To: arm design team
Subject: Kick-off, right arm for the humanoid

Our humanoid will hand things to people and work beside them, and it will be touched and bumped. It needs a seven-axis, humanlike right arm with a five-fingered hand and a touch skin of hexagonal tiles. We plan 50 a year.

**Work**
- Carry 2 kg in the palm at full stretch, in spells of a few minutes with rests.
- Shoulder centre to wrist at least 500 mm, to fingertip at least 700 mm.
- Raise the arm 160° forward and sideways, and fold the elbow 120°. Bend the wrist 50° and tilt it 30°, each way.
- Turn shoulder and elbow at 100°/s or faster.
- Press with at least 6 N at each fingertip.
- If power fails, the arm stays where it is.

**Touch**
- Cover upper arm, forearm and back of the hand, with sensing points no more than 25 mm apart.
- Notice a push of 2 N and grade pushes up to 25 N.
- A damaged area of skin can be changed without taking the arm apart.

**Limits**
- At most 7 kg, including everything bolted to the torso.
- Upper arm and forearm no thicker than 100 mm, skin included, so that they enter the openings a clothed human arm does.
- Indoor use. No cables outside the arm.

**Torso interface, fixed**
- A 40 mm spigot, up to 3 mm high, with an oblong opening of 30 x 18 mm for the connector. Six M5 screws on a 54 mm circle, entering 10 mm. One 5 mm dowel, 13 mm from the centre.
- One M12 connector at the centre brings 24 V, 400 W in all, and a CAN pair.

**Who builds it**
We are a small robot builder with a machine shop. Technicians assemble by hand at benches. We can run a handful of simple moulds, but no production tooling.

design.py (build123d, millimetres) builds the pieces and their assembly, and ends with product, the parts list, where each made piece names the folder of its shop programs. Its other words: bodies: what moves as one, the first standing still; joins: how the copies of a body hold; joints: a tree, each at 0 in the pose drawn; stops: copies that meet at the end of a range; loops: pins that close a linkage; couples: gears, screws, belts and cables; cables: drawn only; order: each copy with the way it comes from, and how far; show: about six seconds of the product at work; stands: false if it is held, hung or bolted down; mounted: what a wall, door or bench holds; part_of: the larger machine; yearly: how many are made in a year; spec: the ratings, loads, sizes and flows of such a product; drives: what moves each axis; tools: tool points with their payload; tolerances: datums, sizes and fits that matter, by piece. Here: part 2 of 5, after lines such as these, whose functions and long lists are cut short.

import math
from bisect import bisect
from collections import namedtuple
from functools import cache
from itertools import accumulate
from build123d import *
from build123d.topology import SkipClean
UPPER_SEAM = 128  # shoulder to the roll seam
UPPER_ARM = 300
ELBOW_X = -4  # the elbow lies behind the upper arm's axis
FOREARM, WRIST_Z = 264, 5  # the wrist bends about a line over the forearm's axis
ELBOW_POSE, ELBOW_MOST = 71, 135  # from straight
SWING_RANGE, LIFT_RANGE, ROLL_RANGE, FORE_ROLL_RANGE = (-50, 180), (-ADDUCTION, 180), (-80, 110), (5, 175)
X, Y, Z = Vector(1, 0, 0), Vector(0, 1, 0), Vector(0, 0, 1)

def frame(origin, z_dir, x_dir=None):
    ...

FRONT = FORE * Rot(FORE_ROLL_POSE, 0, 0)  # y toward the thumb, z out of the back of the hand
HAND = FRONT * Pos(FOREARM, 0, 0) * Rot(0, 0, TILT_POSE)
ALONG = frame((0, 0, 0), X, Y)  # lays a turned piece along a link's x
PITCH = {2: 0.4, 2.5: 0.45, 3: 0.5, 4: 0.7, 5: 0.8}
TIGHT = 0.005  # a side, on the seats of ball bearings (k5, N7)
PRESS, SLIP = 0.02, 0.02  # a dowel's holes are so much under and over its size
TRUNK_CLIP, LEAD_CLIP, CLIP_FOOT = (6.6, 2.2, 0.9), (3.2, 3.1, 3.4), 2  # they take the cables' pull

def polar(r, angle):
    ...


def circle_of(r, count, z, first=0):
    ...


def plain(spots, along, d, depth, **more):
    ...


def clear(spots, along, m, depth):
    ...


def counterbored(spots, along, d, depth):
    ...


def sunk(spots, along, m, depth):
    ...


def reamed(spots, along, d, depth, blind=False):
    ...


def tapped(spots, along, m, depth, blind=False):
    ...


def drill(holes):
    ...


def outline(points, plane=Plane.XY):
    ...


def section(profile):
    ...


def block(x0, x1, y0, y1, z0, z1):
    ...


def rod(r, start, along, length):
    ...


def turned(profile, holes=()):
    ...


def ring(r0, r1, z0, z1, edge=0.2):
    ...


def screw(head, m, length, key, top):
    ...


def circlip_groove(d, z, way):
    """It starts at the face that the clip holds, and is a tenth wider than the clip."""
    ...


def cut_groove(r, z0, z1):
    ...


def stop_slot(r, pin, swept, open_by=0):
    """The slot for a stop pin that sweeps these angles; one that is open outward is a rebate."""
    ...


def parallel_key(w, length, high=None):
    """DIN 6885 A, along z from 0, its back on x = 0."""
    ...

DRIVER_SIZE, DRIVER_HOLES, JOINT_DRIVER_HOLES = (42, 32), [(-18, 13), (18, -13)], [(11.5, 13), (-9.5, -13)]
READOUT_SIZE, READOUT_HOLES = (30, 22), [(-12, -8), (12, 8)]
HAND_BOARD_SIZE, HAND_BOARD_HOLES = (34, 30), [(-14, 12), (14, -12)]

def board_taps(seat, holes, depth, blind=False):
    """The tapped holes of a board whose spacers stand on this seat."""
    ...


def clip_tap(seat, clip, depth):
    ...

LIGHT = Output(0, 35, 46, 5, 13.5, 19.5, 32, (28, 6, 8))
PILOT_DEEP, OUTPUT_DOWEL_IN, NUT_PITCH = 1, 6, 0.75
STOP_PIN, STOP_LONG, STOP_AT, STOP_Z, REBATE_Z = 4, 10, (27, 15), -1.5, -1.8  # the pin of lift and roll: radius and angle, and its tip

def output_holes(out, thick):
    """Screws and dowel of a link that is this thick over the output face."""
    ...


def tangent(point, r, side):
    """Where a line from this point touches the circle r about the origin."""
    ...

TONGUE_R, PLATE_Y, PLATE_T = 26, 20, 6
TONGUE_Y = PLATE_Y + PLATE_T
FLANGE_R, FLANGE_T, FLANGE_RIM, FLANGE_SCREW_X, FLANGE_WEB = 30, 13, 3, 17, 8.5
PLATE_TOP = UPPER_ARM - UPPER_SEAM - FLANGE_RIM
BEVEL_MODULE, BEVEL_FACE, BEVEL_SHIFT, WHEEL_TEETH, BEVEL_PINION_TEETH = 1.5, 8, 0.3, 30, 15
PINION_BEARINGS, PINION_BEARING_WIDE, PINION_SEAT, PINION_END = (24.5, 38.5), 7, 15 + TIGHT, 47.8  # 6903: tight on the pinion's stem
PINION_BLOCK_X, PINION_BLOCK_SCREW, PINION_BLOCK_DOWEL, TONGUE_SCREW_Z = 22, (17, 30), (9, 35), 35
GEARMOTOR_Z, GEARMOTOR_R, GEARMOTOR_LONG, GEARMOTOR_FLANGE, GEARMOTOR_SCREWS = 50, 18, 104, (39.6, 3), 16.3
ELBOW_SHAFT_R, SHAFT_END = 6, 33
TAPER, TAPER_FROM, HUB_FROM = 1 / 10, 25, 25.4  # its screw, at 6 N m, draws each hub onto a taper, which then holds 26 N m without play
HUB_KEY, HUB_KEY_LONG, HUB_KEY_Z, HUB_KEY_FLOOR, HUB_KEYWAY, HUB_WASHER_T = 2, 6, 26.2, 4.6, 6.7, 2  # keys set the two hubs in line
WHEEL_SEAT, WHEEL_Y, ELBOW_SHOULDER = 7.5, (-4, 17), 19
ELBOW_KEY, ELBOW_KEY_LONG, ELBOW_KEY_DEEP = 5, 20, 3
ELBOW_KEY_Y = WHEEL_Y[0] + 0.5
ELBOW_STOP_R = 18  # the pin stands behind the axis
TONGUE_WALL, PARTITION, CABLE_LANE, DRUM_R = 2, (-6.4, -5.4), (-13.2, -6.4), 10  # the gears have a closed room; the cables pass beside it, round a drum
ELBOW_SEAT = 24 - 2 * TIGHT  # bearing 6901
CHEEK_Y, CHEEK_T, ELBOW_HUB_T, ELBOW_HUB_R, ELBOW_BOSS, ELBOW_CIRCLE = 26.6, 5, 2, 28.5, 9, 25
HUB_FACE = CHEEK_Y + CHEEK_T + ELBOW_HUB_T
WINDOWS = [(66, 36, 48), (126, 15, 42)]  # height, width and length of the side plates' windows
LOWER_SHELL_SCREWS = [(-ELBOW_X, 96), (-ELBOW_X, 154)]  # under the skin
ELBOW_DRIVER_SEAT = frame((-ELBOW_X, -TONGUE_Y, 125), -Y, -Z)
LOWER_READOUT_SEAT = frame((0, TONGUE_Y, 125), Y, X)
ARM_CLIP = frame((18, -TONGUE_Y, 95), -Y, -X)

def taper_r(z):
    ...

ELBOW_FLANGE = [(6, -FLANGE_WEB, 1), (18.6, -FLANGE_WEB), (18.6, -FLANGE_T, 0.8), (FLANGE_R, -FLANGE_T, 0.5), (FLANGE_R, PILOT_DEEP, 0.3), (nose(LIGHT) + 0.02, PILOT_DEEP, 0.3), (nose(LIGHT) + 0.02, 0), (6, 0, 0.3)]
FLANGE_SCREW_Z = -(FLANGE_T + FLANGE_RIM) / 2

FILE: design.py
ELBOW_FLANGE_HOLES = output_holes(LIGHT, FLANGE_WEB) + [h for s in (1, -1) for h in tapped([(x, s * PLATE_Y, FLANGE_SCREW_Z) for x in (-FLANGE_SCREW_X, FLANGE_SCREW_X)], -s * Y, 4, 7.5, blind=True)]
ROLL_REBATE = stop_slot(STOP_AT[0], STOP_PIN, [STOP_AT[1] - a for a in ROLL_RANGE], 3)
GEARMOTOR_SPOTS = [(a * GEARMOTOR_SCREWS, b * GEARMOTOR_SCREWS) for a in (1, -1) for b in (1, -1)]
GEARMOTOR_HOLES = clear([(*p, GEARMOTOR_Z + GEARMOTOR_FLANGE[1]) for p in GEARMOTOR_SPOTS], -Z, 3, GEARMOTOR_FLANGE[1])
PINION_BLOCK_DOWELS = [h for s in (-1, 1) for h in reamed([(a * PINION_BLOCK_DOWEL[0], s * PLATE_Y, PINION_BLOCK_DOWEL[1]) for a in (-1, 1)], -s * Y, 4 - PRESS, STOP_LONG - PLATE_T, blind=True)]
PINION_BLOCK_HOLES = (tapped([(*p, GEARMOTOR_Z) for p in GEARMOTOR_SPOTS], -Z, 3, 8, blind=True) + tapped([(PINION_BLOCK_X, 0, TONGUE_SCREW_Z)], -X, 3, 5.5, blind=True) + PINION_BLOCK_DOWELS
                      + [h for s in (1, -1) for h in tapped([(a * PINION_BLOCK_SCREW[0], s * PLATE_Y, PINION_BLOCK_SCREW[1]) for a in (-1, 1)], -s * Y, 4, 7.5, blind=True)])
PINION_BLOCK_WEB = (13.5, PINION_BEARINGS[0] + PINION_BEARING_WIDE, PINION_BEARINGS[1])
TONGUE_COVER_HOLE = sunk([(TONGUE_R, 0, TONGUE_SCREW_Z)], -X, 3, TONGUE_R - PINION_BLOCK_X)
ELBOW_STOP_SLOT = stop_slot(ELBOW_STOP_R, STOP_PIN, (270, 270 - ELBOW_MOST))
ELBOW_HEAD_SPOTS = [(-4.5, -17), (4.5, -17)]
ELBOW_HEAD_HOLES = sunk([(x, -TONGUE_Y, z) for x, z in ELBOW_HEAD_SPOTS], Y, 2, PLATE_T)
ELBOW_HEAD_TAPS = tapped([(x, -PLATE_Y, z) for x, z in ELBOW_HEAD_SPOTS], Y, 2, 5)
SHAFT_NOSE = [(WHEEL_SEAT, ELBOW_SHOULDER, 0.2), (ELBOW_SHAFT_R + TIGHT, ELBOW_SHOULDER), (ELBOW_SHAFT_R + TIGHT, TAPER_FROM - 0.1), (taper_r(SHAFT_END), SHAFT_END, 0.3), (0, SHAFT_END)]
ELBOW_SHAFT = [*[(r, -z, *c) for r, z, *c in SHAFT_NOSE[::-1]], (WHEEL_SEAT, WHEEL_Y[1]), (9.5, WHEEL_Y[1], 0.2), (9.5, ELBOW_SHOULDER - 0.4, 0.2), (WHEEL_SEAT, ELBOW_SHOULDER - 0.4), *SHAFT_NOSE]
WHEEL_GROOVE = circlip_groove(2 * WHEEL_SEAT, WHEEL_Y[0], -1)
ELBOW_SHAFT_HOLES = [h for s in (1, -1) for h in tapped([(0, 0, s * SHAFT_END)], -s * Z, 5, 10, blind=True)]
ELBOW_HUB = [(taper_r(HUB_FROM), HUB_FROM, 0.3), (ELBOW_BOSS, HUB_FROM, 0.3), (ELBOW_BOSS, CHEEK_Y + CHEEK_T), (ELBOW_HUB_R, CHEEK_Y + CHEEK_T, 0.2), (ELBOW_HUB_R, HUB_FACE, 0.3), (taper_r(HUB_FACE), HUB_FACE)]
ELBOW_HUB_SCREWS = clear(circle_of(ELBOW_CIRCLE, 4, HUB_FACE, 45), -Z, 3, ELBOW_HUB_T)
ELBOW_HUB_HOLES = ELBOW_HUB_SCREWS + plain(circle_of(18, 4, HUB_FACE), -Z, 13, ELBOW_HUB_T)


def plate_screws(side):
    spots = [(x - ELBOW_X, UPPER_ARM - UPPER_SEAM + FLANGE_SCREW_Z) for x in (-FLANGE_SCREW_X, FLANGE_SCREW_X)] + [(a * PINION_BLOCK_SCREW[0], PINION_BLOCK_SCREW[1]) for a in (-1, 1)]
    return sunk([(x, side * TONGUE_Y, z) for x, z in spots], -side * Y, 4, PLATE_T)


def side_plate_holes(side):
    board = board_taps(ELBOW_DRIVER_SEAT, DRIVER_HOLES, PLATE_T) + clip_tap(ARM_CLIP, TRUNK_CLIP, PLATE_T) + ELBOW_HEAD_HOLES if side < 0 else board_taps(LOWER_READOUT_SEAT, READOUT_HOLES, PLATE_T)
    pins = reamed([(a * PINION_BLOCK_DOWEL[0], side * TONGUE_Y, PINION_BLOCK_DOWEL[1]) for a in (-1, 1)], -side * Y, 4 + SLIP, PLATE_T)
    pins += reamed([(-ELBOW_STOP_R, TONGUE_Y, 0)], -Y, STOP_PIN - PRESS, PLATE_T) * (side > 0)
    return plate_screws(side) + board + pins + tapped([(x, side * TONGUE_Y, z) for x, z in LOWER_SHELL_SCREWS], -side * Y, 3, PLATE_T)


def side_plate(side):
    with BuildPart() as plate:
        with BuildSketch(Plane.XZ.offset(-side * PLATE_Y)) as plan:
            Circle(TONGUE_R)
            Rectangle(2 * TONGUE_R, PLATE_TOP, align=(Align.CENTER, Align.MIN))
            fillet(plan.vertices().group_by(Axis.Y)[-1], 2)
            Circle(9.5, mode=Mode.SUBTRACT)
            for z, wide, long in WINDOWS:
                with Locations((0, z)):
                    RectangleRounded(wide, long, 6, mode=Mode.SUBTRACT)
        extrude(amount=PLATE_T, dir=side * Y)
        seat = [(0, PLATE_Y), (ELBOW_SEAT / 2 + 0.3, PLATE_Y), (ELBOW_SEAT / 2, PLATE_Y + 0.3), (ELBOW_SEAT / 2, TONGUE_Y - 1), (0, TONGUE_Y - 1)]
        revolve(outline([(r, side * y) for r, y in seat]), Axis.Y, mode=Mode.SUBTRACT)
        drill(side_plate_holes(side))
    return plate.part


def make_outer_side_plate():
    return side_plate(-1)


def make_inner_side_plate():
    return side_plate(1)


def make_elbow_flange():
    with BuildPart() as flange:
        revolve(section(ELBOW_FLANGE), Axis.Z)
        add([block(-40, 40, s * PLATE_Y, s * 40, -FLANGE_T, -FLANGE_RIM) for s in (1, -1)], mode=Mode.SUBTRACT)
        extrude(Pos(0, 0, REBATE_Z) * ROLL_REBATE, PILOT_DEEP - REBATE_Z, dir=Z, mode=Mode.SUBTRACT)
        drill(ELBOW_FLANGE_HOLES)
    return flange.part


def make_pinion_block():
    (r, z0, z1), low = PINION_BLOCK_WEB, PINION_BEARINGS[0]
    with BuildPart() as piece:
        with BuildSketch(Plane.XY.offset(low)):
            RectangleRounded(2 * PINION_BLOCK_X, 2 * PLATE_Y, 1)
        extrude(amount=GEARMOTOR_Z - low)
        revolve(section([(0, low), (PINION_SEAT + 0.3, low), (PINION_SEAT, low + 0.3), (PINION_SEAT, z0), (r, z0), (r, z1), (PINION_SEAT, z1), (PINION_SEAT, GEARMOTOR_Z - 0.3), (PINION_SEAT + 0.3, GEARMOTOR_Z), (0, GEARMOTOR_Z)]),
                Axis.Z, mode=Mode.SUBTRACT)
        drill(PINION_BLOCK_HOLES)
    return piece.part


def make_elbow_gearmotor():
    z, r, (wide, thick) = GEARMOTOR_Z, GEARMOTOR_R, GEARMOTOR_FLANGE
    with BuildPart() as motor:
        with BuildSketch(Plane.XY.offset(z)):
            RectangleRounded(wide, wide, 3)
            Circle(r - 1, mode=Mode.SUBTRACT)
        extrude(amount=thick)
        revolve(section([(6.05, z - 1.8), (14.98, z - 1.8, 0.3), (14.98, z), (r, z), (r, z + 46), (r - 0.5, z + 46), (r - 0.5, z + 86), (16, z + 86), (16, z + GEARMOTOR_LONG, 1),
                         (0, z + GEARMOTOR_LONG), (0, z + 12.1), (6.05, z + 12.1)]), Axis.Z)
        drill(GEARMOTOR_HOLES)
    return motor.part


def make_elbow_gearmotor_shaft():
    with BuildPart() as shaft:
        revolve(section([(0, 25), (5, 25, 0.5), (5, PINION_END + 0.2), (6, PINION_END + 0.2), (6, GEARMOTOR_Z + 12), (0, GEARMOTOR_Z + 12)]), Axis.Z)
        add(Pos(3.2, 0, 26.5) * parallel_key(3, 20))
    return shaft.part


def flank(module, teeth, backlash, root, shift=0):
    """One flank of a 20 degree involute tooth that lies on +x, from root to tip."""
    pitch = module * teeth / 2
    base = pitch * math.cos(math.radians(20))
    involute = lambda r: math.sqrt(max(r * r / base ** 2 - 1, 0)) - math.acos(min(base / r, 1))
    half = (module * (math.pi + 4 * shift * math.tan(math.radians(20))) - 2 * backlash) / 4 / pitch + involute(pitch)
    return [polar(r, math.degrees(half - involute(r))) for r in (root + (pitch + module * (1 + shift) - root) * k / 6 for k in range(7))]


def bevel_gear(teeth, mate, shift, front, back):
    """Straight bevel gear with its cone's apex at the origin and a tooth on +x; front and back are its blank before and behind the root cone."""
    pitch, high = BEVEL_MODULE * teeth / 2, BEVEL_MODULE * mate / 2
    cone = math.hypot(pitch, high)
    cos, sin, toe, root = high / cone, pitch / cone, 1 - BEVEL_FACE / cone, (1.25 - shift) * BEVEL_MODULE
    side = [Vector(pitch + (u - pitch / cos) * cos, v, high - (u - pitch / cos) * sin) for u, v in flank(BEVEL_MODULE, teeth / cos, 0.06, pitch / cos - root - 0.3, shift)]
    ends = []
    for share in (toe, 1):
        left, right = [p * share for p in side], [Vector(p.X, -p.Y, p.Z) * share for p in side]
        ends.append(Wire([Edge.make_spline(left), Edge.make_line(left[-1], right[-1]), Edge.make_spline(right[::-1]), Edge.make_line(right[0], left[0])]))
    tooth, (start, end) = Solid.make_loft(ends, ruled=True), [((pitch - root * cos) * share, (high + root * sin) * share) for share in (toe - 0.01, 1.01)]
    with BuildPart() as gear:
        revolve(section([*front, (front[-1][0], start[1]), start, end, *back]), Axis.Z)
        with PolarLocations(0, teeth):
            add(tooth)
    return gear.part


def make_bevel_wheel():
    (y0, y1), bore = WHEEL_Y, WHEEL_SEAT + 0.01
    with BuildPart() as wheel:
        add(bevel_gear(WHEEL_TEETH, BEVEL_PINION_TEETH, -BEVEL_SHIFT, [(bore, y0, 0.3), (12, y0, 0.3)], [(20.5, y1 - 1.5), (14, y1), (bore, y1, 0.3)]))
        add(block(0, WHEEL_SEAT + 2.3, -ELBOW_KEY / 2 - 0.01, ELBOW_KEY / 2 + 0.01, y0, y1), mode=Mode.SUBTRACT)
    return wheel.part


def make_bevel_pinion():
    z, stem = PINION_BEARINGS[0], 8.5 + TIGHT
    with BuildPart() as pinion:
        add(bevel_gear(BEVEL_PINION_TEETH, WHEEL_TEETH, BEVEL_SHIFT, [(0, z)], [(10.1, z), (stem, z), (stem, PINION_END, 0.3), (5.01, PINION_END, 0.3), (5.01, z)]))
        cut_groove(*circlip_groove(17, PINION_BEARINGS[1] + PINION_BEARING_WIDE, 1))
        add(block(0, 6.4, -1.51, 1.51, z + 1, PINION_END), mode=Mode.SUBTRACT)
    return pinion.part


def make_elbow_shaft():
    with BuildPart() as shaft:
        revolve(section(ELBOW_SHAFT), Axis.Z)
        cut_groove(*WHEEL_GROOVE)
        add([Pos(HUB_KEY_FLOOR, 0, z) * parallel_key(HUB_KEY, HUB_KEY_LONG) for z in (HUB_KEY_Z, -HUB_KEY_Z - HUB_KEY_LONG)], mode=Mode.SUBTRACT)
        add(Pos(WHEEL_SEAT - ELBOW_KEY_DEEP, 0, ELBOW_KEY_Y) * parallel_key(ELBOW_KEY, ELBOW_KEY_LONG), mode=Mode.SUBTRACT)
        drill(ELBOW_SHAFT_HOLES)
    return shaft.part


def make_elbow_hub():
    with BuildPart() as hub:
        revolve(section(ELBOW_HUB), Axis.Z)
        add(block(0, HUB_KEYWAY, -HUB_KEY / 2, HUB_KEY / 2, HUB_FROM, HUB_FACE), mode=Mode.SUBTRACT)
        drill(ELBOW_HUB_HOLES)
    return hub.part


def make_hub_washer():  # DIN 7349 M5
    return turned(ring(2.65, 7.5, 0, HUB_WASHER_T, 0.1))


def make_elbow_ring():
    return turned(ring(7.52, 11, -18, -14))


def make_elbow_head():
    with BuildPart() as head:
        add(block(-7.5, 7.5, -PLATE_Y, -13, -20, -12.4))
        add(block(-5, 5, -18, -14, -13, -11.4))
        drill(ELBOW_HEAD_TAPS)
    return head.part


def make_tongue_cover():
    half, top, inside, lid = PLATE_Y - 0.2, 72, TONGUE_R - TONGUE_WALL, PINION_BEARINGS[0] - 0.2
    with BuildPart() as cover:
        with BuildSketch(Plane.XZ):
            Circle(TONGUE_R)
            Circle(inside, mode=Mode.SUBTRACT)
            Rectangle(60, 30, align=(Align.CENTER, Align.MIN), mode=Mode.SUBTRACT)
            with Locations((inside, 0)):
                Rectangle(TONGUE_WALL, top, align=(Align.MIN, Align.MIN))
        extrude(amount=half, both=True)
        extrude(outline([(0, 0), polar(40, -130), polar(50, -55), polar(40, 20)], Plane.XZ.offset(-CABLE_LANE[1])), CABLE_LANE[1] - CABLE_LANE[0], dir=-Y, mode=Mode.SUBTRACT)
        with BuildSketch(Plane.XZ.offset(-PARTITION[0])):
            Circle(inside + 1)
            Rectangle(2 * inside + 2, lid, align=(Align.CENTER, Align.MIN))
        extrude(amount=PARTITION[1] - PARTITION[0], dir=Y)
        add([block(-TONGUE_R, -inside, PARTITION[0], half, 0, lid), *[block(s * (PINION_BLOCK_X - 1), s * inside, PARTITION[0], half, lid - 1.2, lid) for s in (1, -1)]])
        add([rod(DRUM_R, (0, CABLE_LANE[0], 0), Y, PARTITION[1] - CABLE_LANE[0]), rod(14.6, (0, 0, 12.8), Z, lid - 12.8) & block(-20, 20, -20, PARTITION[1], 0, 30)])  # the second hoods the pinion
        add(rod(4.5, (PINION_BLOCK_X, 0, TONGUE_SCREW_Z), X, inside - PINION_BLOCK_X))
        add([rod(WHEEL_SEAT + 0.5, (0, -20, 0), Y, 20), rod(13.6, (0, 0, 13.8), Z, 12), block(-20, 20, -20, 20, lid, 30)], mode=Mode.SUBTRACT)
        drill(TONGUE_COVER_HOLE)
    return cover.part


# ---------------------------------------------------------------- forearm
# Turned pieces have z, the others x, measured from the elbow.
CASE_X, CASE_WALL, CASE_END, CASE_R, CASE_TOP, CASE_POCKET = 90, 4, 110, 33.5, 23, 19
SPUR_MODULE, GEAR_TEETH, PINION_TEETH, SPUR_X, SPUR_WIDE, SPUR_BACKLASH = 0.8, 35, 19, 99.5, 8, 0.05
PINION_DROP = SPUR_MODULE * (GEAR_TEETH + PINION_TEETH) / 2
ROLL_MOTOR, ROLL_MOTOR_CIRCLE = [(11, 28), (16, 17), (13, 14)], 8.5  # radius and length of gearhead, flat motor and brake
PINION_ROOM = (22, 19.6, 6.5)
PINION_HUB_X, OUTBOARD_BUSH = 94.6, (4, 4)  # the gearhead's shaft runs on into a bush
ROLL_NOSE, ROLL_STOP_R, ROLL_STOP_PIN, ROLL_STOP_X = 21, 19.8, 3, 128
ROLL_BEARINGS, ROLL_SEAT, ROLL_WIDE, ROLL_WEB_R = (112, 123), 16 - TIGHT, 7, 14.5  # 6804
SPINDLE_FACE, SPINDLE_FLANGE, SPINDLE_R, SPINDLE_BORE, GEAR_SEAT = 136, 131, 29, 5.5, 8.5
NUT_R, NUT_T, ROLL_FLANGE_T = 7.5, 5, 5
SPINDLE_KEY, SPINDLE_KEY_X, SPINDLE_KEY_LONG, SPINDLE_KEY_FLOOR = 3, 102.7, 8, 7
GEAR_KEYWAY, PINION_KEY, PINION_KEYWAY = 10.2, 2, 4
CASE_SCREWS = [(97, 7.5), (97, -7.5), (104.5, 0)]
REAR_SHELL_SCREWS = [(42, -8), (84, -8)]  # under the skin
CHEEK_TOP, CHEEK_BOTTOM = [(32, 14), (99, 14), (CASE_END, 6)], [(CASE_END, -6), (99, -14), (82, -22), (50, -26)]
CHEEK_WINDOW = (65, -7, 24, 16)
ROLL_DRIVER_SEAT = frame((68, -CHEEK_Y, -8), Y, X)
FORE_CLIP = frame((38, -CHEEK_Y, -16), Y, -Z)
REAR_READOUT_SEAT = frame((66, CHEEK_Y, -6), -Y, X)
RAIL_Y, RAIL_T, RAIL_LOW, RAIL_TOP, RAIL_EYE, RAIL_FOOT = 17, 5, 2, 9, 6.5, (7, -12)
RAIL_SCREWS, DECK_SCREWS, FRONT_SHELL_SCREWS, WRIST_CHEEK_SCREWS = (5, -8), (150, 226), (158, 216), (236, 243)
RAIL_MID = RAIL_Y + RAIL_T / 2
DECK_X, DECK_T = (143, 237), 2
DECK_CLIPS = [frame((234, y, RAIL_TOP + DECK_T), Z, s * Y) for y, s in ((0, -1), (11, 1))]
BALL_R, POST_HALF, YOKE_HALF, EYE_SIZE = 5, 7.5, 5, (7, 3.6)
REAR_BALL, FRONT_BALL = (152.5, 11, -12), (1.5, 12, -17)  # on the wrist frame and on the hand
WRIST_DRIVER_SEATS = [Pos(x, 0, RAIL_TOP + DECK_T) for x in (165, 209)]
FRONT_READOUT_SEAT = frame((168, 3, RAIL_TOP), -Z, -X)
CROSS_R, CROSS_FLAT, CROSS_BOSS, CROSS_ARM, JOURNAL_R, CROSS_BORE = 7, 5, 6, 3.2, 2.5, 7
WRIST_PIN, WRIST_PIN_LONG = 5, 16

CASE_BOLTS, CASE_DOWEL = [(*polar(24.5, angle), CASE_END) for angle in (40, 140, 220, 320)], (*polar(24.5, 22.5), CASE_END)
ROLL_MOTOR_SPOTS = [(x, y - PINION_DROP) for x, y, _ in circle_of(ROLL_MOTOR_CIRCLE, 3, 0, 90)]
ROLL_MOTOR_HOLES = sunk([(*p, CASE_X + CASE_WALL) for p in ROLL_MOTOR_SPOTS], -Z, 2, CASE_WALL)
ROLL_MOTOR_TAPS = tapped([(*p, CASE_X) for p in ROLL_MOTOR_SPOTS], -Z, 2, 5)
ROLL_HOUSING_SCREWS = clear([(x, y, CASE_X) for x, y, _ in CASE_BOLTS], Z, 3, CASE_END - CASE_X)
CASE_HOLES = (ROLL_MOTOR_HOLES + ROLL_HOUSING_SCREWS + plain([(0, 0, CASE_X + CASE_WALL)], -Z, 12, CASE_WALL) + reamed([(0, -PINION_DROP, CASE_X + CASE_WALL)], -Z, 11, CASE_WALL)
              + reamed([CASE_DOWEL], -Z, 3 - PRESS, 4, blind=True) + [h for s in (1, -1) for h in tapped([(s * CHEEK_Y, z, x) for x, z in CASE_SCREWS], -s * X, 4, 11)])
ROLL_FLANGE = CASE_END + ROLL_FLANGE_T
ROLL_HOUSING = [(ROLL_SEAT + 0.5, CASE_END - 1.5), (CASE_POCKET - 0.02, CASE_END - 1.5, 0.3), (CASE_POCKET - 0.02, CASE_END), (31.5, CASE_END, 0.3), (31.5, ROLL_FLANGE, 0.3), (ROLL_NOSE, ROLL_FLANGE),
                (ROLL_NOSE, ROLL_BEARINGS[1] + ROLL_WIDE, 0.3), (ROLL_SEAT, ROLL_BEARINGS[1] + ROLL_WIDE, 0.3), (ROLL_SEAT, ROLL_BEARINGS[1]), (ROLL_WEB_R, ROLL_BEARINGS[1]), (ROLL_WEB_R, ROLL_BEARINGS[0] + ROLL_WIDE),
                (ROLL_SEAT, ROLL_BEARINGS[0] + ROLL_WIDE), (ROLL_SEAT, CASE_END - 1)]
# The locknut, at 15 N m, clamps gear, inner rings and spacer on the spindle's shoulder, and none of its force passes through the balls.
# The spacer is ground to the measured width of the housing's web, within 0.005; its collar keeps it central until the spindle is in.
SPACER_X = (ROLL_BEARINGS[0] + ROLL_WIDE, ROLL_BEARINGS[1])
ROLL_SPACER = [(10.02, SPACER_X[0], 0.3), (11.5, SPACER_X[0]), (11.5, SPACER_X[0] + 0.8), (ROLL_WEB_R - 0.3, SPACER_X[0] + 0.8, 0.2),
               (ROLL_WEB_R - 0.3, SPACER_X[1] - 0.8, 0.2), (11.5, SPACER_X[1] - 0.8), (11.5, SPACER_X[1]), (10.02, SPACER_X[1], 0.3)]
ROLL_HEAD_SPOTS, LEAD_BUSH_AT = [(-3.5, 25.5), (3.5, 25.5)], (-10.5, 26, CASE_END)
ROLL_HEAD_HOLES = sunk([(*p, CASE_END) for p in ROLL_HEAD_SPOTS], Z, 2, ROLL_FLANGE_T)
ROLL_HOUSING_HOLES = tapped(CASE_BOLTS, Z, 3, ROLL_FLANGE_T) + ROLL_HEAD_HOLES + plain([LEAD_BUSH_AT], Z, 3, ROLL_FLANGE_T) + reamed([CASE_DOWEL], Z, 3 + SLIP, ROLL_FLANGE_T)
FORE_REBATE = stop_slot(ROLL_STOP_R, ROLL_STOP_PIN, [90 + a for a in FORE_ROLL_RANGE], 1)
ROLL_HEAD_TAPS = tapped([(*p, ROLL_FLANGE) for p in ROLL_HEAD_SPOTS], Z, 2, 6)
SPINDLE_TIP = SPUR_X - NUT_T
SPINDLE_THREAD = {"male": True, "d": 2 * NUT_R, "pitch": 1, "from": [0, 0, SPINDLE_TIP], "to": [0, 0, SPUR_X + 0.5]}
SPINDLE = [(SPINDLE_BORE, SPINDLE_TIP, 0.3), (NUT_R, SPINDLE_TIP, 0.7), (NUT_R, SPUR_X + 2.2), (GEAR_SEAT, SPUR_X + 2.2, 0.3), (GEAR_SEAT, ROLL_BEARINGS[0] + 0.3), (10, ROLL_BEARINGS[0] + 0.3, 0.3), (10, SPINDLE_FLANGE - 1), (11.5, SPINDLE_FLANGE - 1),
           (11.5, SPINDLE_FLANGE), (SPINDLE_R, SPINDLE_FLANGE, 0.3), (SPINDLE_R, SPINDLE_FACE, 0.3), (SPINDLE_BORE, SPINDLE_FACE, 0.8)]
RIM_ANGLE = 81  # of the shell's screw in the flange's rim
POST_SCREWS = [(-4, -15), (4, -15), (0, -22.5)]
RAIL_FOOT_HOLES = sunk([(s * RAIL_MID, z, SPINDLE_FLANGE) for s in (1, -1) for z in RAIL_SCREWS], Z, 2.5, SPINDLE_FACE - SPINDLE_FLANGE)
POST_FOOT_HOLES = sunk([(*p, SPINDLE_FLANGE) for p in POST_SCREWS], Z, 3, SPINDLE_FACE - SPINDLE_FLANGE)

SPINDLE_HOLES = RAIL_FOOT_HOLES + POST_FOOT_HOLES + reamed([(0, ROLL_STOP_R, SPINDLE_FLANGE)], Z, ROLL_STOP_PIN - PRESS, SPINDLE_FACE - SPINDLE_FLANGE)
SPINDLE_HOLES += tapped([(*polar(SPINDLE_R, RIM_ANGLE), (SPINDLE_FLANGE + SPINDLE_FACE) / 2)], (*polar(-1, RIM_ANGLE), 0), 2, 5.2, blind=True)
ROLL_GEAR_R, ROLL_PINION_R = SPUR_MODULE * (GEAR_TEETH + 2) / 2, SPUR_MODULE * (PINION_TEETH + 2) / 2
ROLL_GEAR = [(GEAR_SEAT + 0.01, SPUR_X, 0.3), (ROLL_GEAR_R, SPUR_X), (ROLL_GEAR_R, SPUR_X + SPUR_WIDE), (11.5, SPUR_X + SPUR_WIDE), (11.5, ROLL_BEARINGS[0], 0.2), (GEAR_SEAT + 0.01, ROLL_BEARINGS[0], 0.3)]
ROLL_PINION = [(3.01, PINION_HUB_X, 0.3), (6, PINION_HUB_X, 0.3), (6, SPUR_X), (ROLL_PINION_R, SPUR_X), (ROLL_PINION_R, SPUR_X + SPUR_WIDE), (3.01, SPUR_X + SPUR_WIDE, 0.3)]
RAIL_HOLES = (tapped([(SPINDLE_FACE, 0, z) for z in RAIL_SCREWS], X, 2.5, 6, blind=True) + tapped([(x, 0, RAIL_TOP) for x in DECK_SCREWS], -Z, 2, RAIL_TOP - RAIL_LOW)
              + tapped([(x, RAIL_T / 2, (RAIL_TOP + RAIL_LOW) / 2) for x in FRONT_SHELL_SCREWS], -Y, 3, RAIL_T) + reamed([(FOREARM, RAIL_T / 2, WRIST_Z)], -Y, 7, RAIL_T)
              + tapped([(x, RAIL_T / 2, WRIST_Z) for x in WRIST_CHEEK_SCREWS], -Y, 2, RAIL_T))
DECK_FIXINGS = clear([(x, s * RAIL_MID, RAIL_TOP + DECK_T) for x in DECK_SCREWS for s in (1, -1)], -Z, 2, DECK_T)
DECK_TAPS = [h for seat in WRIST_DRIVER_SEATS for h in board_taps(seat, DRIVER_HOLES, DECK_T)] + board_taps(FRONT_READOUT_SEAT, READOUT_HOLES, DECK_T)
DECK_TAPS += [h for seat in DECK_CLIPS for h in clip_tap(seat, LEAD_CLIP, DECK_T)]
POST_HOLES = tapped([(SPINDLE_FACE, *p) for p in POST_SCREWS], X, 3, 8, blind=True) + tapped([(REAR_BALL[0], POST_HALF, REAR_BALL[2])], -Y, 5, 2 * POST_HALF)
ARM_END = RAIL_Y - 0.55
CROSS = [(0, -RAIL_Y - RAIL_T), (JOURNAL_R - 0.02, -RAIL_Y - RAIL_T, 0.3), (JOURNAL_R - 0.02, -ARM_END), (CROSS_ARM, -ARM_END, 0.1), (CROSS_ARM, -CROSS_BOSS, 0.8), (CROSS_R, -CROSS_BOSS, 0.5)]
CROSS += [(r, -z, *c) for r, z, *c in CROSS[::-1]]
CROSS_HOLE = reamed([(0, CROSS_FLAT, 0)], -Y, CROSS_BORE, 2 * CROSS_FLAT)


def forearm_cheek_screws(side):
    return sunk([(x, side * (CHEEK_Y + CHEEK_T), z) for x, z in CASE_SCREWS], -side * Y, 4, CHEEK_T)


def forearm_cheek_holes(side):
    y = side * (CHEEK_Y + CHEEK_T)
    board = board_taps(ROLL_DRIVER_SEAT, DRIVER_HOLES, CHEEK_T) + clip_tap(FORE_CLIP, TRUNK_CLIP, CHEEK_T) if side < 0 else board_taps(REAR_READOUT_SEAT, READOUT_HOLES, CHEEK_T)
    spots = [p[:2] for p in circle_of(ELBOW_CIRCLE, 4, 0, 45)] + REAR_SHELL_SCREWS
    return (forearm_cheek_screws(side) + [dict(h, at=(h["at"][0], y, h["at"][2]), along=tuple(-side * Y)) for h in board] + tapped([(x, y, z) for x, z in spots], -side * Y, 3, CHEEK_T)
            + reamed([(0, y, 0)], -side * Y, 2 * ELBOW_BOSS + 0.03, CHEEK_T))


def forearm_cheek(side):
    with BuildPart() as cheek:
        with BuildSketch(Plane.XZ.offset(-side * CHEEK_Y)) as plan:
            with BuildLine():
                start, end = tangent(CHEEK_TOP[0], ELBOW_HUB_R, 1), tangent(CHEEK_BOTTOM[-1], ELBOW_HUB_R, -1)
                Polyline(start, *CHEEK_TOP, *CHEEK_BOTTOM, end)
                ThreePointArc(end, (-ELBOW_HUB_R, 0), start)
            make_face()
            fillet(plan.vertices().sort_by_distance(CHEEK_TOP[0])[0], 10)
            with Locations(CHEEK_WINDOW[:2]):
                SlotOverall(*CHEEK_WINDOW[2:], mode=Mode.SUBTRACT)
            if side > 0:
                add(ELBOW_STOP_SLOT, mode=Mode.SUBTRACT)
        extrude(amount=CHEEK_T, dir=side * Y)
        drill(forearm_cheek_holes(side))
    return cheek.part


def make_outer_forearm_cheek():
    return forearm_cheek(-1)


def make_inner_forearm_cheek():
    return forearm_cheek(1)


def make_roll_gear_case():
    with BuildPart() as case:
        with BuildSketch(Plane.XY.offset(CASE_X)):
            Circle(CASE_R)
            with Locations((0, CASE_TOP)):
                Rectangle(2 * CHEEK_Y, 70, align=(Align.CENTER, Align.MAX), mode=Mode.INTERSECT)
        extrude(amount=CASE_END - CASE_X)
        with BuildSketch(Plane.XY.offset(CASE_X + CASE_WALL)):
            Circle(CASE_POCKET)
            with Locations((0, -PINION_DROP)):
                RectangleRounded(*PINION_ROOM)
        extrude(amount=CASE_END, mode=Mode.SUBTRACT)
        drill(CASE_HOLES)
    return case.part


def make_roll_housing():
    (r, long), end = OUTBOARD_BUSH, ROLL_BEARINGS[1] + ROLL_WIDE
    with BuildPart() as housing:
        revolve(section(ROLL_HOUSING), Axis.Z)
        add(rod(r, (0, -PINION_DROP, CASE_END + long), -Z, 10), mode=Mode.SUBTRACT)
        extrude(Pos(0, 0, end) * FORE_REBATE, end - ROLL_STOP_X + 0.5, dir=-Z, mode=Mode.SUBTRACT)
        drill(ROLL_HOUSING_HOLES)
    return housing.part


def make_roll_spacer():
    return turned(ROLL_SPACER)


def make_outboard_bush():  # 6 x 8 x 4
    return turned(ring(3.02, OUTBOARD_BUSH[0] + 0.015, 0, OUTBOARD_BUSH[1]))


def make_roll_spindle():
    with BuildPart() as spindle:
        revolve(section(SPINDLE), Axis.Z)
        add(Pos(SPINDLE_KEY_FLOOR, 0, SPINDLE_KEY_X) * parallel_key(SPINDLE_KEY, SPINDLE_KEY_LONG), mode=Mode.SUBTRACT)
        drill(SPINDLE_HOLES)
    return spindle.part


def spur_gear(blank, teeth, key, keyway):
    root, tip = SPUR_MODULE * (teeth / 2 - 1.25), SPUR_MODULE * (teeth / 2 + 1)
    side = flank(SPUR_MODULE, teeth, SPUR_BACKLASH, root)
    side.append((side[-1][0] + 0.3, side[-1][1] - 0.18))
    upper = [Vector(*p).rotate(Axis.Z, -180 / teeth) for p in side]  # a gap lies on +x
    lower = [Vector(p.X, -p.Y) for p in upper]
    with BuildPart() as gear:
        revolve(section(blank), Axis.Z)
        with BuildSketch(Plane.XY.offset(SPUR_X)):
            with BuildLine(mode=Mode.PRIVATE) as gap:
                Spline(*upper)
                Polyline(upper[-1], (tip + 1, 0), lower[-1])
                Spline(*lower)
                Line(lower[0], upper[0])
            with PolarLocations(0, teeth):
                add(Face(gap.wire()))
        extrude(amount=SPUR_WIDE, dir=Z, mode=Mode.SUBTRACT)
        add(block(0, keyway, -key / 2, key / 2, blank[0][1], ROLL_BEARINGS[0]), mode=Mode.SUBTRACT)
    return gear.part


def make_roll_gear():
    return spur_gear(ROLL_GEAR, GEAR_TEETH, SPINDLE_KEY, GEAR_KEYWAY)


def make_roll_pinion():
    return spur_gear(ROLL_PINION, PINION_TEETH, PINION_KEY, PINION_KEYWAY)


def make_roll_gearmotor():
    z, ends = CASE_X, [CASE_X - long for long in accumulate(long for _, long in ROLL_MOTOR)]
    outside = [p for (r, _), start, end in zip(ROLL_MOTOR, [z, *ends], ends) for p in ((r, start, 0.3), (r, end, 0.3))]
    with BuildPart() as motor:
        with Locations((0, -PINION_DROP)):
            add(turned([(4.05, z + 2), (5.48, z + 2, 0.3), (5.48, z), *outside, (0, ends[-1]), (0, z - 8.1), (4.05, z - 8.1)]))
        drill(ROLL_MOTOR_TAPS)
    return motor.part


def make_roll_gearmotor_shaft():
    end = CASE_END + OUTBOARD_BUSH[1] - 0.5
    with BuildPart() as shaft:
        revolve(section([(0, CASE_X - 8), (4, CASE_X - 8), (4, PINION_HUB_X), (2.995, PINION_HUB_X), (2.995, end, 0.3), (0, end)]), Axis.Z)
        add(Pos(1.8, 0, PINION_HUB_X + 0.5) * parallel_key(PINION_KEY - 0.02, 12))
    return shaft.part


def make_locknut():  # KM2, M15 x 1
    with BuildPart() as nut:
        revolve(section([(NUT_R, SPINDLE_TIP), (12.5, SPINDLE_TIP, 0.3), (12.5, SPUR_X - 1.2), (10.5, SPUR_X), (NUT_R, SPUR_X)]), Axis.Z)
        with PolarLocations(12.5, 4):
            Box(4, 4, 2 * SPINDLE_FACE, mode=Mode.SUBTRACT)
    return nut.part


def make_roll_ring():
    return turned(ring(26, SPINDLE_R - 0.4, SPINDLE_FLANGE - 1.5, SPINDLE_FLANGE))


def make_roll_head():
    with BuildPart() as head:
        add(block(-6.5, 6.5, 22, 29, ROLL_FLANGE, SPINDLE_FLANGE - 2))
        drill(ROLL_HEAD_TAPS)
    return head.part


def make_lead_bush():
    return turned(ring(0.95, 1.48, 0, ROLL_FLANGE_T, 0.15))


def make_wrist_rail():
    with BuildPart() as rail:
        with BuildSketch(Plane.XZ) as plan:
            with BuildLine():
                heel, knee = SPINDLE_FACE + RAIL_FOOT[0] + 2, FOREARM - 24
                top, low = [Vector(FOREARM, WRIST_Z) + tangent((knee - FOREARM, z - WRIST_Z), RAIL_EYE, s) for z, s in ((RAIL_TOP, -1), (RAIL_LOW, 1))]
                Polyline(top, (knee, RAIL_TOP), (SPINDLE_FACE, RAIL_TOP), (SPINDLE_FACE, RAIL_FOOT[1]), (heel, RAIL_FOOT[1]), (heel, RAIL_LOW), (knee, RAIL_LOW), low)
                ThreePointArc(low, (FOREARM + RAIL_EYE, WRIST_Z), top)
            make_face()
            fillet([plan.vertices().sort_by_distance(p)[0] for p in ((heel, RAIL_LOW), (knee, RAIL_LOW), (knee, RAIL_TOP))], 4.5)
        extrude(amount=RAIL_T / 2, both=True)
        drill(RAIL_HOLES)
    return rail.part


def make_wrist_deck():
    with BuildPart() as deck:
        with BuildSketch(Plane.XY.offset(RAIL_TOP)):
            with Locations((sum(DECK_X) / 2, 0)):
                RectangleRounded(DECK_X[1] - DECK_X[0], 2 * (RAIL_Y + RAIL_T), 2)
        extrude(amount=DECK_T)
        drill(DECK_FIXINGS + DECK_TAPS)
    return deck.part


def make_actuator_post():
    (x, _, z), r, low = REAR_BALL, 5.5, POST_SCREWS[-1][1] - 3.5
    with BuildPart() as post:
        with BuildSketch(Plane.XZ):
            with BuildLine():
                Polyline((x, z + r), (SPINDLE_FACE, z + r), (SPINDLE_FACE, low), (x - 3.5, low), (x + r, z - 4), (x + r, z))
                RadiusArc((x + r, z), (x, z + r), -r)
            make_face()
        extrude(amount=POST_HALF, both=True)
        drill(POST_HOLES)
    return post.part


def make_wrist_cross():
    with BuildPart() as cross:
        revolve(section(CROSS), Axis.Z)
        add([block(-8, 8, s * CROSS_FLAT, s * 8, -CROSS_BOSS, CROSS_BOSS) for s in (1, -1)], mode=Mode.SUBTRACT)
        drill(CROSS_HOLE)
    return cross.part


def make_rail_bush():  # flanged, 5 x 7 x 5
    return turned([(JOURNAL_R, -0.5, 0.2), (5, -0.5), (5, 0), (3.515, 0), (3.515, RAIL_T, 0.3), (JOURNAL_R, RAIL_T)])


def make_cross_bush():  # 5 x 7 x 10
    return turned(ring(WRIST_PIN / 2 + 0.02, CROSS_BORE / 2 + 0.015, -CROSS_FLAT, CROSS_FLAT))


WRIST_PIN_THREAD = {"male": True, "d": 4, "pitch": PITCH[4], "from": [0, 0, -WRIST_PIN_LONG], "to": [0, 0, -WRIST_PIN_LONG - 8]}


def make_wrist_pin():  # a shoulder screw, so that the hand comes off
    r, end = WRIST_PIN / 2 - 0.005, -WRIST_PIN_LONG
    return screw([(4.5, 3.1, 0.4), (4.5, 0.1), (r, 0.1), (r, end + 0.6), (r - 0.15, end), (2, end)], 4, -WRIST_PIN_THREAD["to"][2], 2.5, 3.1)


# Wrist actuators, along x from the rear ball; both balls are captive in their eyes
def ball_places(side):
    return [place * Pos(x, side * y, z) * frame((0, 0, 0), side * Y, X) for place, (x, y, z) in ((FRONT, REAR_BALL), (HAND, FRONT_BALL))]


def actuator_places(side):
    """The case at its rear ball, and the rod at its front ball."""
    rear, front = (place.position for place in ball_places(side))
    up = (front - rear).cross(Plane(FRONT).y_dir)
    return frame(rear, up, front - rear), frame(front, up, front - rear)


def with_eye(profile):
    with BuildPart() as piece:
        add(ALONG * turned(profile))
        Cylinder(*EYE_SIZE, rotation=(90, 0, 0))
        Sphere(BALL_R + 0.03, mode=Mode.SUBTRACT)
    return piece.part


def make_wrist_actuator():
    return with_eye([(0, 6), (1.7, 6), (2.6, 7.6), (9.5, 9, 1), (9.5, 45, 1), (5.5, 46), (5.5, 80, 0.5), (2.55, 80), (2.55, 18), (0, 18)])


def make_wrist_rod():
    return with_eye([(0, -68), (2.5, -68), (2.5, -8.5), (1.7, -6), (0, -6)])


STUD_SEAT, BALL_HALF = YOKE_HALF - FRONT_BALL[1], REAR_BALL[1] - POST_HALF
STUD_THREAD = {"male": True, "d": 5, "pitch": PITCH[5], "from": [0, 0, STUD_SEAT], "to": [0, 0, STUD_SEAT - 4.7]}


def make_ball_stud():
    end = STUD_THREAD["to"][2]
    with BuildPart() as stud:
        Sphere(BALL_R)
        revolve(section([(0, 0), (2.6, 0), (2.6, STUD_SEAT + 1.8), (4, STUD_SEAT + 0.7), (4, STUD_SEAT), (2.5, STUD_SEAT), (2.5, end, 0.4), (0, end)]), Axis.Z)
        with BuildSketch(Plane.XY.offset(1.5)):
            RegularPolygon(1.5, 6, major_radius=False)
        extrude(amount=4, mode=Mode.SUBTRACT)
    return stud.part


def make_rear_ball():
    with BuildPart() as ball:
        Sphere(BALL_R)
        Cylinder(BALL_R + 1, 2 * BALL_HALF, mode=Mode.INTERSECT)
        Cylinder(2.52, 2 * BALL_R, mode=Mode.SUBTRACT)
    return ball.part


# ---------------------------------------------------------------- flowing shapes
# A row is (x, half width, top, bottom, fullness): 2 is an ellipse, 6 nearly square.
def row_at(rows, x):
    """The row at x, on a curve through the given ones that never overshoots them."""
    rates = [[(v - u) / (b[0] - a[0]) for u, v in zip(a, b)] for a, b in zip(rows, rows[1:])]
    slopes = [rates[0], *([2 * p * q / (p + q) if p * q > 0 else 0 for p, q in zip(a, b)] for a, b in zip(rates, rates[1:])), rates[-1]]
    k = min(max(bisect([r[0] for r in rows], x) - 1, 0), len(rows) - 2)
    h = rows[k + 1][0] - rows[k][0]
    t = (x - rows[k][0]) / h
    if not 0 <= t <= 1:
        return [v + (x - rows[k + (t > 1)][0]) * s for v, s in zip(rows[k + (t > 1)], slopes[k + (t > 1)])]
    return [(1 + 2 * t) * (1 - t) ** 2 * a + t * (1 - t) ** 2 * h * p + t * t * (3 - 2 * t) * b + t * t * (t - 1) * h * q for a, b, p, q in zip(rows[k], rows[k + 1], slopes[k], slopes[k + 1])]


@cache
def girth(rows, x):
    """The outline at x as fine points (y, z) from the top toward +y, and the way run to each."""
    _, half, top, bottom, n = row_at(rows, x)
    points = []
    for k in range(361):
        s, c = math.sin(math.radians(k)), math.cos(math.radians(k))
        r = (abs(s) ** n + abs(c) ** n) ** (-1 / n)
        points.append((half * r * s, (top + bottom) / 2 + (top - bottom) / 2 * r * c))
    return points, [0, *accumulate(map(math.dist, points, points[1:]))]


def around(curve, x, share, off=0):
    """The point at this share of the way round an outline, standing off it by so much."""
    points, run = curve
    way = share % 1 * run[-1]
    k = min(bisect(run, way) - 1, len(points) - 2)
    t, ends = (way - run[k]) / (run[k + 1] - run[k]), []
    for i in (k, k + 1):
        before, after = points[i - 1 if i else -2], points[i + 1 if i < len(points) - 1 else 1]
        ends.append(Vector(x, *points[i]) + Vector(0, before[1] - after[1], after[0] - before[0]).normalized() * off)
    return ends[0] * (1 - t) + ends[1] * t


@cache
def flowing(rows, x0, x1, off=0, step=12, count=40):
    cuts = max(round((x1 - x0) / step), 1)
    stations = [x0 + (x1 - x0) * k / cuts for k in range(cuts + 1)]
    return Solid.make_loft([Wire(Edge.make_spline([around(girth(rows, x), x, 0.37 + k / count, off) for k in range(count)], periodic=True, parameters=list(range(count + 1)))) for x in stations])


@cache
def stretch(rows, x0, x1, off=0, step=8):
    """A length cut from a longer loft, so that all layers of a limb stay parallel to its ends."""
    first, last = step * (rows[0][0] // step - 3), step * (rows[-1][0] // step + 4)
    return (flowing(rows, first, last, off, step) & block(x0, x1, -80, 80, -80, 80)).solid()


def slab(face, half=60):
    """A side view (x, z) drawn right through along y."""
    return Solid.extrude(Pos(0, -half, 0) * face, (0, 2 * half, 0))


def side_view(points):
    return outline(points, Plane.XZ)


def largest(shape):
    return max(shape.solids(), key=lambda s: s.volume)


# ---------------------------------------------------------------- hand
PALM_TOP, PALM_T = -9, 3
PALM_UNDER = PALM_TOP - PALM_T
PALM_PLAN = [(14.3, -21), (21, -25.7), (50, -33), (74.3, -37), (76.2, -21), (86.2, -19), (87, -0.5), (96.5, 2), (97, 20), (92.6, 23), (91.5, 38.5), (56, 34), (38, 31), (23, 26.8), (14.3, 18)]
PALM_WINDOW = (35.5, 1.5, 13, 8)  # the cables' way: x, y, length, width
YOKE_WEB, YOKE_TOP, YOKE_BOTTOM, YOKE_END, YOKE_CORNER = (10, 14), 14, -18, 30, 3.1
FOOT_X, FOOT_HALF = (14, 23), 14  # the yoke's foot spreads across the palm, with two dowels for the tilt's torque
YOKE_SCREWS, YOKE_DOWELS = [(sum(FOOT_X) / 2, s * 11) for s in (1, -1)] + [(25.4, 0)], [(sum(FOOT_X) / 2, s * 6) for s in (1, -1)]
PIN, KNUCKLE_PIN, LINK_T, LINK_EYE, LINK_HALF, LANE = 2, 2.5, 1.5, 2.2, 1.3, (0.6, 2.7)
LANE_MID = sum(LANE) / 2
TONGUE, FORK, FORK_CORNER = 5.05, 5.35, 3.2
JOINT_R = (8.5, 7.6, 6.6)  # knuckle, middle joint and end joint
JOINT_HALF = (8.7, 8.3, 7.5)
LEVER_R, ANCHOR_R, DRIVEN_R = 6.3, (5, 4.2), (4.8, 4.2)
PALM_SIDE, BACK_SIDE = 230, 130  # where a link's two pins stand in the open hand
REST = (12, 5)  # curl of the two outer joints in the open hand
CURL = 75
LONG_FINGER, SHORT_FINGER, TIP_LONG, THUMB_TIP_LONG = (41, 34), (31, 25), 27, 34
SERVO_TAIL, SERVO_R, SERVO_CASE = -58, 5.5, (4, 41)
BASE_FLOOR, BASE_HALF, BASE_TOP, BASE_SCREWS = 2.4, 7.2, 3.5, [(-14.5, 3.6), (-66, 0)]
PAD = (8, 9, 1)
# name: knuckle x, y, spread, curl as posed, segments
FINGERS = {"index": (104, 32.5, 4, 11, LONG_FINGER), "middle": (109, 11, -2, 10, LONG_FINGER), "ring": (99, -10.5, -2, 11, LONG_FINGER), "little": (87, -32, -8, 10, SHORT_FINGER)}
THUMB_AXIS, THUMB_HUB, THUMB_HUB_R, THUMB_PIN = (19, -20.5), (30.3, 44.2), 7, 1.5
THUMB_SWING, THUMB_POSE, THUMB_CURL_POSE, THUMB_LEAN, THUMB_STALK = (20, 100), 72, 12, 40, 18
BLOCK_T, BLOCK_R, BLOCK_X, BLOCK_SCREW_Y, BLOCK_FACE_SCREW = 5, 8, (25, 44.5), 5.2, 5.2
THUMB_MOTOR_X = BLOCK_X[1] + BLOCK_T
HAND_BOARD_SEAT = frame((57.5, -8, PALM_UNDER), -Z, X)
BACK_COVER_SCREWS, PALM_COVER_SCREWS = [(87, 21.55), (81, 0.3), (70, -19.55), (35, 20), (27, -14.8)], [(86, 4), (62, -29), (30, -10.5), (32, -19)]
BACK_SCREW_Z, PALM_SCREW_Z = PALM_UNDER + 20, PALM_TOP - 10.6


def knuckle(name):
    x, y, spread = FINGERS[name][:3]
    return Pos(x, y, 0) * Rot(0, 0, spread)


THUMB_HINGE = HAND * Pos(0, *THUMB_AXIS) * Rot(90 - THUMB_POSE - 180, 0, 0)  # z leads out to the thumb
THUMB_KNUCKLE = Pos(sum(THUMB_HUB) / 2, 0, THUMB_STALK) * Rot(0, -THUMB_LEAN, 0) * Pos(-SERVO_TAIL, 0, 0)

WRIST_PIN_BORE = counterbored([(0, 0, YOKE_TOP)], -Z, WRIST_PIN + SLIP, WRIST_PIN_LONG)
WRIST_PIN_TAP = tapped([(0, 0, YOKE_TOP - WRIST_PIN_LONG)], -Z, 4, 9.1, blind=True)
STUD_HOLE = tapped([(FRONT_BALL[0], YOKE_HALF, FRONT_BALL[2])], -Y, 5, 2 * YOKE_HALF)
FOOT_HOLES = tapped([(*p, PALM_UNDER) for p in YOKE_SCREWS], -Z, 3, PALM_UNDER - YOKE_BOTTOM) + reamed([(*p, PALM_UNDER) for p in YOKE_DOWELS], -Z, 3 - PRESS, PALM_UNDER - YOKE_BOTTOM)
YOKE_FIXINGS = clear([(*p, PALM_TOP) for p in YOKE_SCREWS], -Z, 3, PALM_T)
BLOCK_FIXINGS = sunk([(x + BLOCK_T / 2, THUMB_AXIS[0] + s * BLOCK_SCREW_Y, PALM_TOP) for x in BLOCK_X for s in (1, -1)], -Z, 2, PALM_T)
BASE_SPOTS = [(knuckle(name) * Pos(x, y, 0)).position for name in FINGERS for x, y in BASE_SCREWS]
PALM_HOLES = (YOKE_FIXINGS + reamed([(*p, PALM_TOP) for p in YOKE_DOWELS], -Z, 3 + SLIP, PALM_T) + BLOCK_FIXINGS
              + [dict(h, at=(*h["at"][:2], PALM_TOP), along=(0, 0, -1)) for h in board_taps(HAND_BOARD_SEAT, HAND_BOARD_HOLES, PALM_T)]
              + tapped([(round(p.X, 2), round(p.Y, 2), PALM_TOP) for p in BASE_SPOTS] + [(*p, PALM_TOP) for p in BACK_COVER_SCREWS + PALM_COVER_SCREWS], -Z, 2, PALM_T))
BLOCK_TOP = PALM_UNDER - THUMB_AXIS[1]
BLOCK_FACE_SPOTS = [polar(BLOCK_FACE_SCREW, a) for a in (215, 325)]
BLOCK_FACE_HOLES = sunk([(0, *p) for p in BLOCK_FACE_SPOTS], X, 2, BLOCK_T)
BLOCK_HOLES = BLOCK_FACE_HOLES + reamed([(0, 0, 0)], X, 5.5, BLOCK_T) + tapped([(BLOCK_T / 2, s * BLOCK_SCREW_Y, BLOCK_TOP) for s in (1, -1)], -Z, 2, 6, blind=True)
THUMB_PIN_HOLE = plain([(sum(THUMB_HUB) / 2, -THUMB_HUB_R, 0)], Y, THUMB_PIN, 2 * THUMB_HUB_R)
THUMB_HUB_HOLES = [dict(h, at=tuple((THUMB_KNUCKLE.inverse() * Pos(h["at"])).position), along=tuple(Vector(h["along"]).rotate(Axis.Y, THUMB_LEAN)))
                   for h in reamed([(THUMB_HUB[0], 0, 0)], X, 4.02, THUMB_HUB[1] - THUMB_HUB[0]) + THUMB_PIN_HOLE]
THUMB_MOTOR_TAPS = tapped([(THUMB_MOTOR_X, *p) for p in BLOCK_FACE_SPOTS], X, 2, 4)


def make_hand_yoke():
    (x, _, z), (web0, web1), boss = FRONT_BALL, YOKE_WEB, 4.8
    high, low = (WRIST_Z + s * (CROSS_FLAT + 0.1) for s in (1, -1))
    heel, neck = (web1 - YOKE_CORNER - 0.2, PALM_UNDER), (web1 - YOKE_CORNER - 0.2, PALM_TOP + 2)  # a relief for the palm plate's edge
    with BuildPart() as yoke:
        with BuildSketch(Plane.XZ) as plan:
            Polygon((-5, YOKE_TOP), (-5, high), (web0, high), (web0, low), (-4.2, low), (-4.2, low - 3), (x - boss, z + boss), (x - boss, z - boss), (x + boss - 1, z - boss), (x + boss + 1.5, YOKE_BOTTOM),
                    (YOKE_END, YOKE_BOTTOM), (YOKE_END, PALM_UNDER), heel, neck, (web1, PALM_TOP + 6), (web1, YOKE_TOP), align=None)
            corners = lambda *points: [plan.vertices().sort_by_distance(p)[0] for p in points]
            fillet(corners((web0, high), (web0, low), heel, neck, (web1, YOKE_TOP), (x + boss + 1.5, YOKE_BOTTOM), (x - boss, z + boss)), YOKE_CORNER)
            fillet(corners((x - boss, z - boss), (x + boss - 1, z - boss)), 4)
        extrude(amount=YOKE_HALF, both=True)
        add(block(*FOOT_X, -FOOT_HALF, FOOT_HALF, YOKE_BOTTOM, PALM_UNDER))
        drill(WRIST_PIN_BORE + WRIST_PIN_TAP + STUD_HOLE + FOOT_HOLES)
    return yoke.part


def make_palm_plate():
    with BuildPart() as plate:
        with BuildSketch(Plane.XY.offset(PALM_UNDER)) as plan:
            Polygon(*PALM_PLAN, align=None)
            fillet(plan.vertices(), 1)
            with Locations(PALM_WINDOW[:2]):
                SlotOverall(*PALM_WINDOW[2:], mode=Mode.SUBTRACT)
        extrude(amount=PALM_T, dir=Z)
        drill(PALM_HOLES)
    return plate.part


def make_thumb_block():
    with BuildPart() as piece:
        with BuildSketch(Plane.YZ):
            Circle(BLOCK_R)
            Rectangle(2 * BLOCK_R, BLOCK_TOP, align=(Align.CENTER, Align.MIN))
        extrude(amount=BLOCK_T)
        drill(BLOCK_HOLES)
    return piece.part


def make_thumb_gearmotor():
    x = THUMB_MOTOR_X
    with BuildPart() as motor:
        add(ALONG * turned([(2.05, x - 2), (2.74, x - 2, 0.2), (2.74, x), (7, x, 0.3), (7, x + 18), (6.6, x + 18), (6.6, x + 38, 0.5), (0, x + 38), (0, x + 5.1), (2.05, x + 5.1)]))
        drill(THUMB_MOTOR_TAPS)
    return motor.part


def make_thumb_gearmotor_shaft():
    with BuildPart() as shaft:
        add(rod(2, (BLOCK_X[0], 0, 0), X, THUMB_MOTOR_X + 5 - BLOCK_X[0]))
        drill(THUMB_PIN_HOLE)
    return shaft.part


def make_thumb_bush():  # 4 x 5.5 x 5
    return turned(ring(2.02, 2.765, 0, BLOCK_T))


def link_pins(stage, length):
    """A link's anchor on the segment before, its driven pin on the one after, and its length."""
    anchor, driven = polar(ANCHOR_R[stage], PALM_SIDE), polar(DRIVEN_R[stage], BACK_SIDE)
    span = round(math.dist(anchor, (length + driven[0], driven[1])), 1)
    return polar(ANCHOR_R[stage], PALM_SIDE - (0, REST[0])[stage]), polar(DRIVEN_R[stage], BACK_SIDE + REST[stage]), span


def follows(stage, length, curl):
    """How far the next joint curls when this one has curled so far."""
    (x, z), r = polar(ANCHOR_R[stage], PALM_SIDE - (0, REST[0])[stage] + curl), DRIVEN_R[stage]
    apart, span = math.hypot(x - length, z), link_pins(stage, length)[2]
    return BACK_SIDE + REST[stage] - math.degrees(math.atan2(z, x - length) % math.tau - math.acos((apart ** 2 + r * r - span ** 2) / (2 * apart * r)))


def finger_places(base, curl, lengths):
    """Where the segments, links, servo and pins of one finger lie."""
    segments, links, anchors, driven = [base, base * Rot(0, curl, 0)], [], [], []
    for stage, length in enumerate(lengths):
        curl = follows(stage, length, curl)
        segments.append(segments[-1] * Pos(length, 0, 0) * Rot(0, curl, 0))
        (ax, az), (bx, bz), _ = link_pins(stage, length)
        anchors.append(segments[-3] * Pos(ax + (0, lengths[0])[stage], 0, az))
        driven.append(segments[-1] * Pos(bx, 0, bz))
        links.append(frame((anchors[-1] * Pos(0, (-LANE_MID, LANE_MID)[stage], 0)).position, Plane(base).y_dir, driven[-1].position - anchors[-1].position))
    lever_x, lever_z = polar(LEVER_R, BACK_SIDE)
    tail, lever = base * Pos(SERVO_TAIL, 0, 0), segments[1] * Pos(lever_x, 0, lever_z)
    way = lever.position - tail.position
    return dict(base=base, segments=segments[1:], links=links, anchors=anchors, driven=driven,
                tail=frame(tail.position, way.cross(Plane(base).y_dir), way), lever=frame(lever.position, way.cross(Plane(base).y_dir), way))


def pin_holes(spots, d, half=10):
    return reamed([(x, -half, z) for x, z in spots], Y, d, 2 * half)


PLAY, GRIP = 0.05, 0.04  # in the pins' holes
RUNS, GRIPS = PIN + PLAY, PIN - GRIP


def segment_holes(joint, length=None, tip=False):
    """Of the segment that starts at this joint."""
    worked = polar(LEVER_R, BACK_SIDE) if joint == 0 else link_pins(joint - 1, 30)[1]
    holes = pin_holes([(0, 0)], RUNS if joint else KNUCKLE_PIN + PLAY) + pin_holes([worked], GRIPS)
    if not tip:
        anchor = link_pins(1, 30)[0]
        holes += pin_holes([(length, 0)] + [(length + anchor[0], anchor[1])] * (joint == 0), GRIPS)
    return holes


def root_cuts(joint):
    """What is cut from a segment's root: round its tongue, and the sweep of the anchor pin."""
    r = JOINT_R[joint]
    with BuildSketch(Plane.XZ) as beyond:
        Rectangle(20, 30, align=(Align.MAX, Align.CENTER))
        Circle(r, mode=Mode.SUBTRACT)
        Polygon((0, -r), (r - 3, -r), (r + 3.5, -r - 0.4), (r + 3.5, -15), (0, -15), align=None)
        if joint < 2:
            with BuildSketch(mode=Mode.ADD):
                Polygon((0, 0), polar(14, PALM_SIDE - 38), polar(18, 270), polar(14, PALM_SIDE + CURL + 28), align=None)
                Circle(ANCHOR_R[joint] - 1.35, mode=Mode.SUBTRACT)
    with BuildSketch(Plane.XZ) as beside:
        Circle(r + 0.3)
        Polygon((0, 15), (-15, 15), (-15, -15), (r + 4, -15), (r + 4, -r), (r + 0.3, -r + 4), (0, 0), align=None)
        Rectangle(3.5, 15, align=(Align.MIN, Align.MIN))
    face = beside.sketch.faces()[0]
    return [slab(f) for f in beyond.sketch.faces()] + [Solid.extrude(Pos(0, s * TONGUE, 0) * face, (0, s * 10, 0)) for s in (1, -1)]


def fork_cuts(joint, x):
    r = JOINT_R[joint]
    with BuildSketch(Plane.XZ) as beyond:
        with Locations((x, 0)):
            Rectangle(20, 30, align=(Align.MIN, Align.CENTER))
            Circle(r, mode=Mode.SUBTRACT)
    with BuildSketch(Plane.XZ) as between:
        with Locations((x, 0)):
            Circle(r + 0.35)
            Polygon((-0.68 * r, 15), (-0.68 * r, 0), (-r - 0.4, 0), (-r - 0.4, -15), (15, -15), (15, 15), align=None)
    return [slab(beyond.sketch.faces()[0]), slab(between.sketch.faces()[0], FORK)]


def lane(stage, x0, x1, top):
    side = (-1, 1)[stage]
    return block(x0, x1, side * LANE[0], side * LANE[1], -15, top)


def pad_seat(rows, x):
    return Pos(x, 0, row_at(rows, x)[3] + 0.55)


def segment_rows(joint, length):
    (r0, r1), (w0, w1) = JOINT_R[joint:joint + 2], JOINT_HALF[joint:joint + 2]
    return ((0, w0, r0 - 0.1, 0.1 - r0, 3.4), (length / 2, (w0 + w1) / 2 + 0.1, (r0 + r1) / 2 + 0.2, 0.1 - (r0 + r1) / 2, 3), (length, w1, r1 - 0.1, 0.1 - r1, 3.4))


def tip_rows(joint, length):
    r, w = JOINT_R[joint] - 0.1, JOINT_HALF[joint]
    return ((-9, w, r, -r, 3.4), (2, w, r, -r, 3.4), (length - 15, w - 0.4, r - 0.9, -r, 2.8), (length - 7, w - 1.5, r - 3.2, 0.4 - r, 2.4), (length - 2, w - 3.6, r - 6, 1.3 - r, 2.1), (length, 1.6, r - 8.2, 2.6 - r, 2))


def segment_pad(joint, length, tip=False):
    return pad_seat(tip_rows(joint, length), length - 13) if tip else pad_seat(segment_rows(joint, length), length / 2 + 1.5)
